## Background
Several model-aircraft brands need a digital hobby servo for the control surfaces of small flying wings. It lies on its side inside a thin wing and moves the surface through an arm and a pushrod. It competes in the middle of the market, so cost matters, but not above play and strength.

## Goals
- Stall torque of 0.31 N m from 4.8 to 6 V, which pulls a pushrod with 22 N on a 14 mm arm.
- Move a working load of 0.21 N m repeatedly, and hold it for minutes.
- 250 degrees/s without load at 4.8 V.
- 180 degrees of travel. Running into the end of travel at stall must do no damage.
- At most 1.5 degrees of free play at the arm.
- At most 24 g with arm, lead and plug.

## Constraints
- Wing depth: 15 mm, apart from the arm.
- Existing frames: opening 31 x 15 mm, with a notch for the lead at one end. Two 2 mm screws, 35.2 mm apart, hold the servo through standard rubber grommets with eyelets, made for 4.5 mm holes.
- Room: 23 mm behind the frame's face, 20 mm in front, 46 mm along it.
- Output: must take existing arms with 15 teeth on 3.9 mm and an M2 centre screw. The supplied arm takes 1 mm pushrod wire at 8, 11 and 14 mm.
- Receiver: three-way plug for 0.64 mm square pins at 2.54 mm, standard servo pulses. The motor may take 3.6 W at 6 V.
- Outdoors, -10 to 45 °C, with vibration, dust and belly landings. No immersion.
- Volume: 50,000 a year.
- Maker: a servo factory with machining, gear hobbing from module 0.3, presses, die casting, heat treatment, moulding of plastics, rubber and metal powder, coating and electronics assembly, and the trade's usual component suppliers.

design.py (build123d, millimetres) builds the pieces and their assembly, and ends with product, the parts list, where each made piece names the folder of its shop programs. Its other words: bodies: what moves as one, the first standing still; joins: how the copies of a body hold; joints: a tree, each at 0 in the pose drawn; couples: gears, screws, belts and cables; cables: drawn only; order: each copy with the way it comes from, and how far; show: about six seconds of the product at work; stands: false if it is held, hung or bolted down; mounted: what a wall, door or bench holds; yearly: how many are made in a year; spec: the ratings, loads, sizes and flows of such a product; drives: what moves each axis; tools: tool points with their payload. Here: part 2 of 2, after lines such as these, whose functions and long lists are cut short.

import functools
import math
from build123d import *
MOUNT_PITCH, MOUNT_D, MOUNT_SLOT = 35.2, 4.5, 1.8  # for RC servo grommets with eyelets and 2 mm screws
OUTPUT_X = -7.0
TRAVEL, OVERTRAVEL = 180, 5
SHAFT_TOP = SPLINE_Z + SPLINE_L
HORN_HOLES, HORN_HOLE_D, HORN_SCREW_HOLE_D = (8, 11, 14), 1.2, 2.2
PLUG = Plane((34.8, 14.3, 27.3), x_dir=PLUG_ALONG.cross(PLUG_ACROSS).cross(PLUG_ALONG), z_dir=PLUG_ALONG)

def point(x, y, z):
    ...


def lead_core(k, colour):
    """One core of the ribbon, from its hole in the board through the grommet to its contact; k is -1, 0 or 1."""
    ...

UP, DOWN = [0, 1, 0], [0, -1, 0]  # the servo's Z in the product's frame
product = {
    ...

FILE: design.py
    # Peak: the board limits the motor to 0.6 A, which gives the stall torque from 4.8 to 6 V. After 2 s at the limit it falls back to 0.36 A, which still holds the rated load.
    # Rated: 0.41 A while it lifts; holding takes 0.23 A and 0.32 W.
    # Speed: the motor gives 260 deg/s at 4.8 V and 325 at 6 V without load, and the controller keeps it to 250.
    "drives": [{"joint": "output", "by": ["Motor can-1", "Motor rotor-1"], "rated": 0.21, "peak": 0.314, "speed": 250, "brake": False}],
    "tools": [{"on": "Horn-1", "at": point(OUTPUT_X + HORN_HOLES[-1], 0, SHAFT_TOP), "payload_kg": 1.5}],
    # Supply: 4.8 to 6 V from the receiver (the board bears 8 V), 0.6 A at stall, by the red and black cores (26 AWG, 2 A; contacts 3 A) to J1.
    # Logic rail: 5 V, 5 mA, from the low-drop regulator U2 to the controller U1 and the potentiometer.
    # Command: the white core, through R1 to U1. Motor: its two tags are soldered into M1, behind the 1 A bridge Q1 to Q4 with its level shifters Q5 and Q6; the shunt R2 tells U1 its current.
    # Position: the potentiometer's three legs are soldered into RV1; neutral is stored in U1 at the final test.
    # There is no brake or stop button; the supply's loss stops the drive.
    "cables": [lead_core(k, colour) for k, colour in ((-1, "white"), (0, "#c0281e"), (1, "black"))],
    "order": [
        {"put": ["Middle case-1"]},
        {"put": ["Bush-1"], "from": UP, "travel": 10},
        {"group": "sensor", "steps": [
            {"put": ["Potentiometer-1", "Potentiometer shaft-1"]},
            {"put": ["Coupler-1"], "from": UP, "travel": 5},
        ]},
        {"put": ["@sensor"], "from": DOWN, "travel": 20},
        {"put": ["Sensor screw-1"], "from": DOWN, "travel": 12},
        {"group": "motor", "steps": [
            {"put": ["Motor can-1", "Motor rotor-1"]},
            {"put": ["Motor pinion-1"], "from": UP, "travel": 5},
        ]},
        {"put": ["@motor"], "from": DOWN, "travel": 20},
        # The board, with the lead on it, goes over the motor's tags and the sensor's legs; these five joints are then soldered from below
        {"group": "board", "steps": [
            {"put": ["Control board-1"]},
            {"put": ["Insulating pad-1"], "from": UP, "travel": 5},
        ]},
        {"put": ["@board"], "from": DOWN, "travel": 5},
        {"put": ["First gear-1"], "path": [[-1.5, 0, 0], [0, 10, 0]]},
        {"put": ["Long pin-1", "Short pin-1"], "from": UP, "travel": 10},
        {"put": ["Second gear-1"], "from": UP, "travel": 12},
        {"put": ["Output gear-1"], "from": UP, "travel": 18},
        {"put": ["Third gear-1"], "from": UP, "travel": 15},
        {"put": ["Bearing inner ring-1", "Bearing outer ring-1"], "from": UP, "travel": 10},
        {"put": ["Top case-1"], "from": UP, "travel": 18},
        # The grommet is threaded on the lead before that is soldered, and is seated as the cover closes
        {"group": "cover", "steps": [
            {"put": ["Bottom cover-1"]},
            {"put": ["Cushion-1"], "from": UP, "travel": 8},
            {"put": ["Grommet-1"], "from": UP, "travel": 6},
        ]},
        {"put": ["@cover"], "from": DOWN, "travel": 12},
        {"put": [f"Case screw-{k}" for k in (1, 2, 3, 4)], "from": DOWN, "travel": 26},
        {"put": ["Horn-1"], "from": UP, "travel": 6},
        {"put": ["Horn screw-1"], "from": UP, "travel": 8},
        # The plug is crimped on the lead beforehand
        {"put": ["Plug housing-1", *(f"Plug contact-{k}" for k in (1, 2, 3))], "from": list(PLUG.z_dir), "travel": 15},
    ],
    "show": [
        {"move": {"output": TRAVEL / 2}, "seconds": 1},
        {"move": {"output": TRAVEL / 2 + 45}, "seconds": 0.7},
        {"move": {"output": TRAVEL / 2 - 45}, "seconds": 1},
        {"move": {"output": TRAVEL}, "seconds": 1.5},
        {"move": {"output": 0}, "seconds": 1.8},
    ],
    "stands": False,
    "mounted": ["Top case-1"],
    "spec": {
        "grams": 21,
        "volts": 6,
        "watts": 3.6,
        "mates": [["Top case-1", f"holes {MOUNT_PITCH}"]],
        # Stall torque, and the pushrod's force that it makes in the horn's outer hole
        "loads": [
            {"joint": "output", "newton_metres": 0.314},
            {"on": "Horn-1", "newtons": 22, "way": [0, 0, -1], "at": point(OUTPUT_X + HORN_HOLES[-1], 0, SHAFT_TOP)},
        ],
    },
}
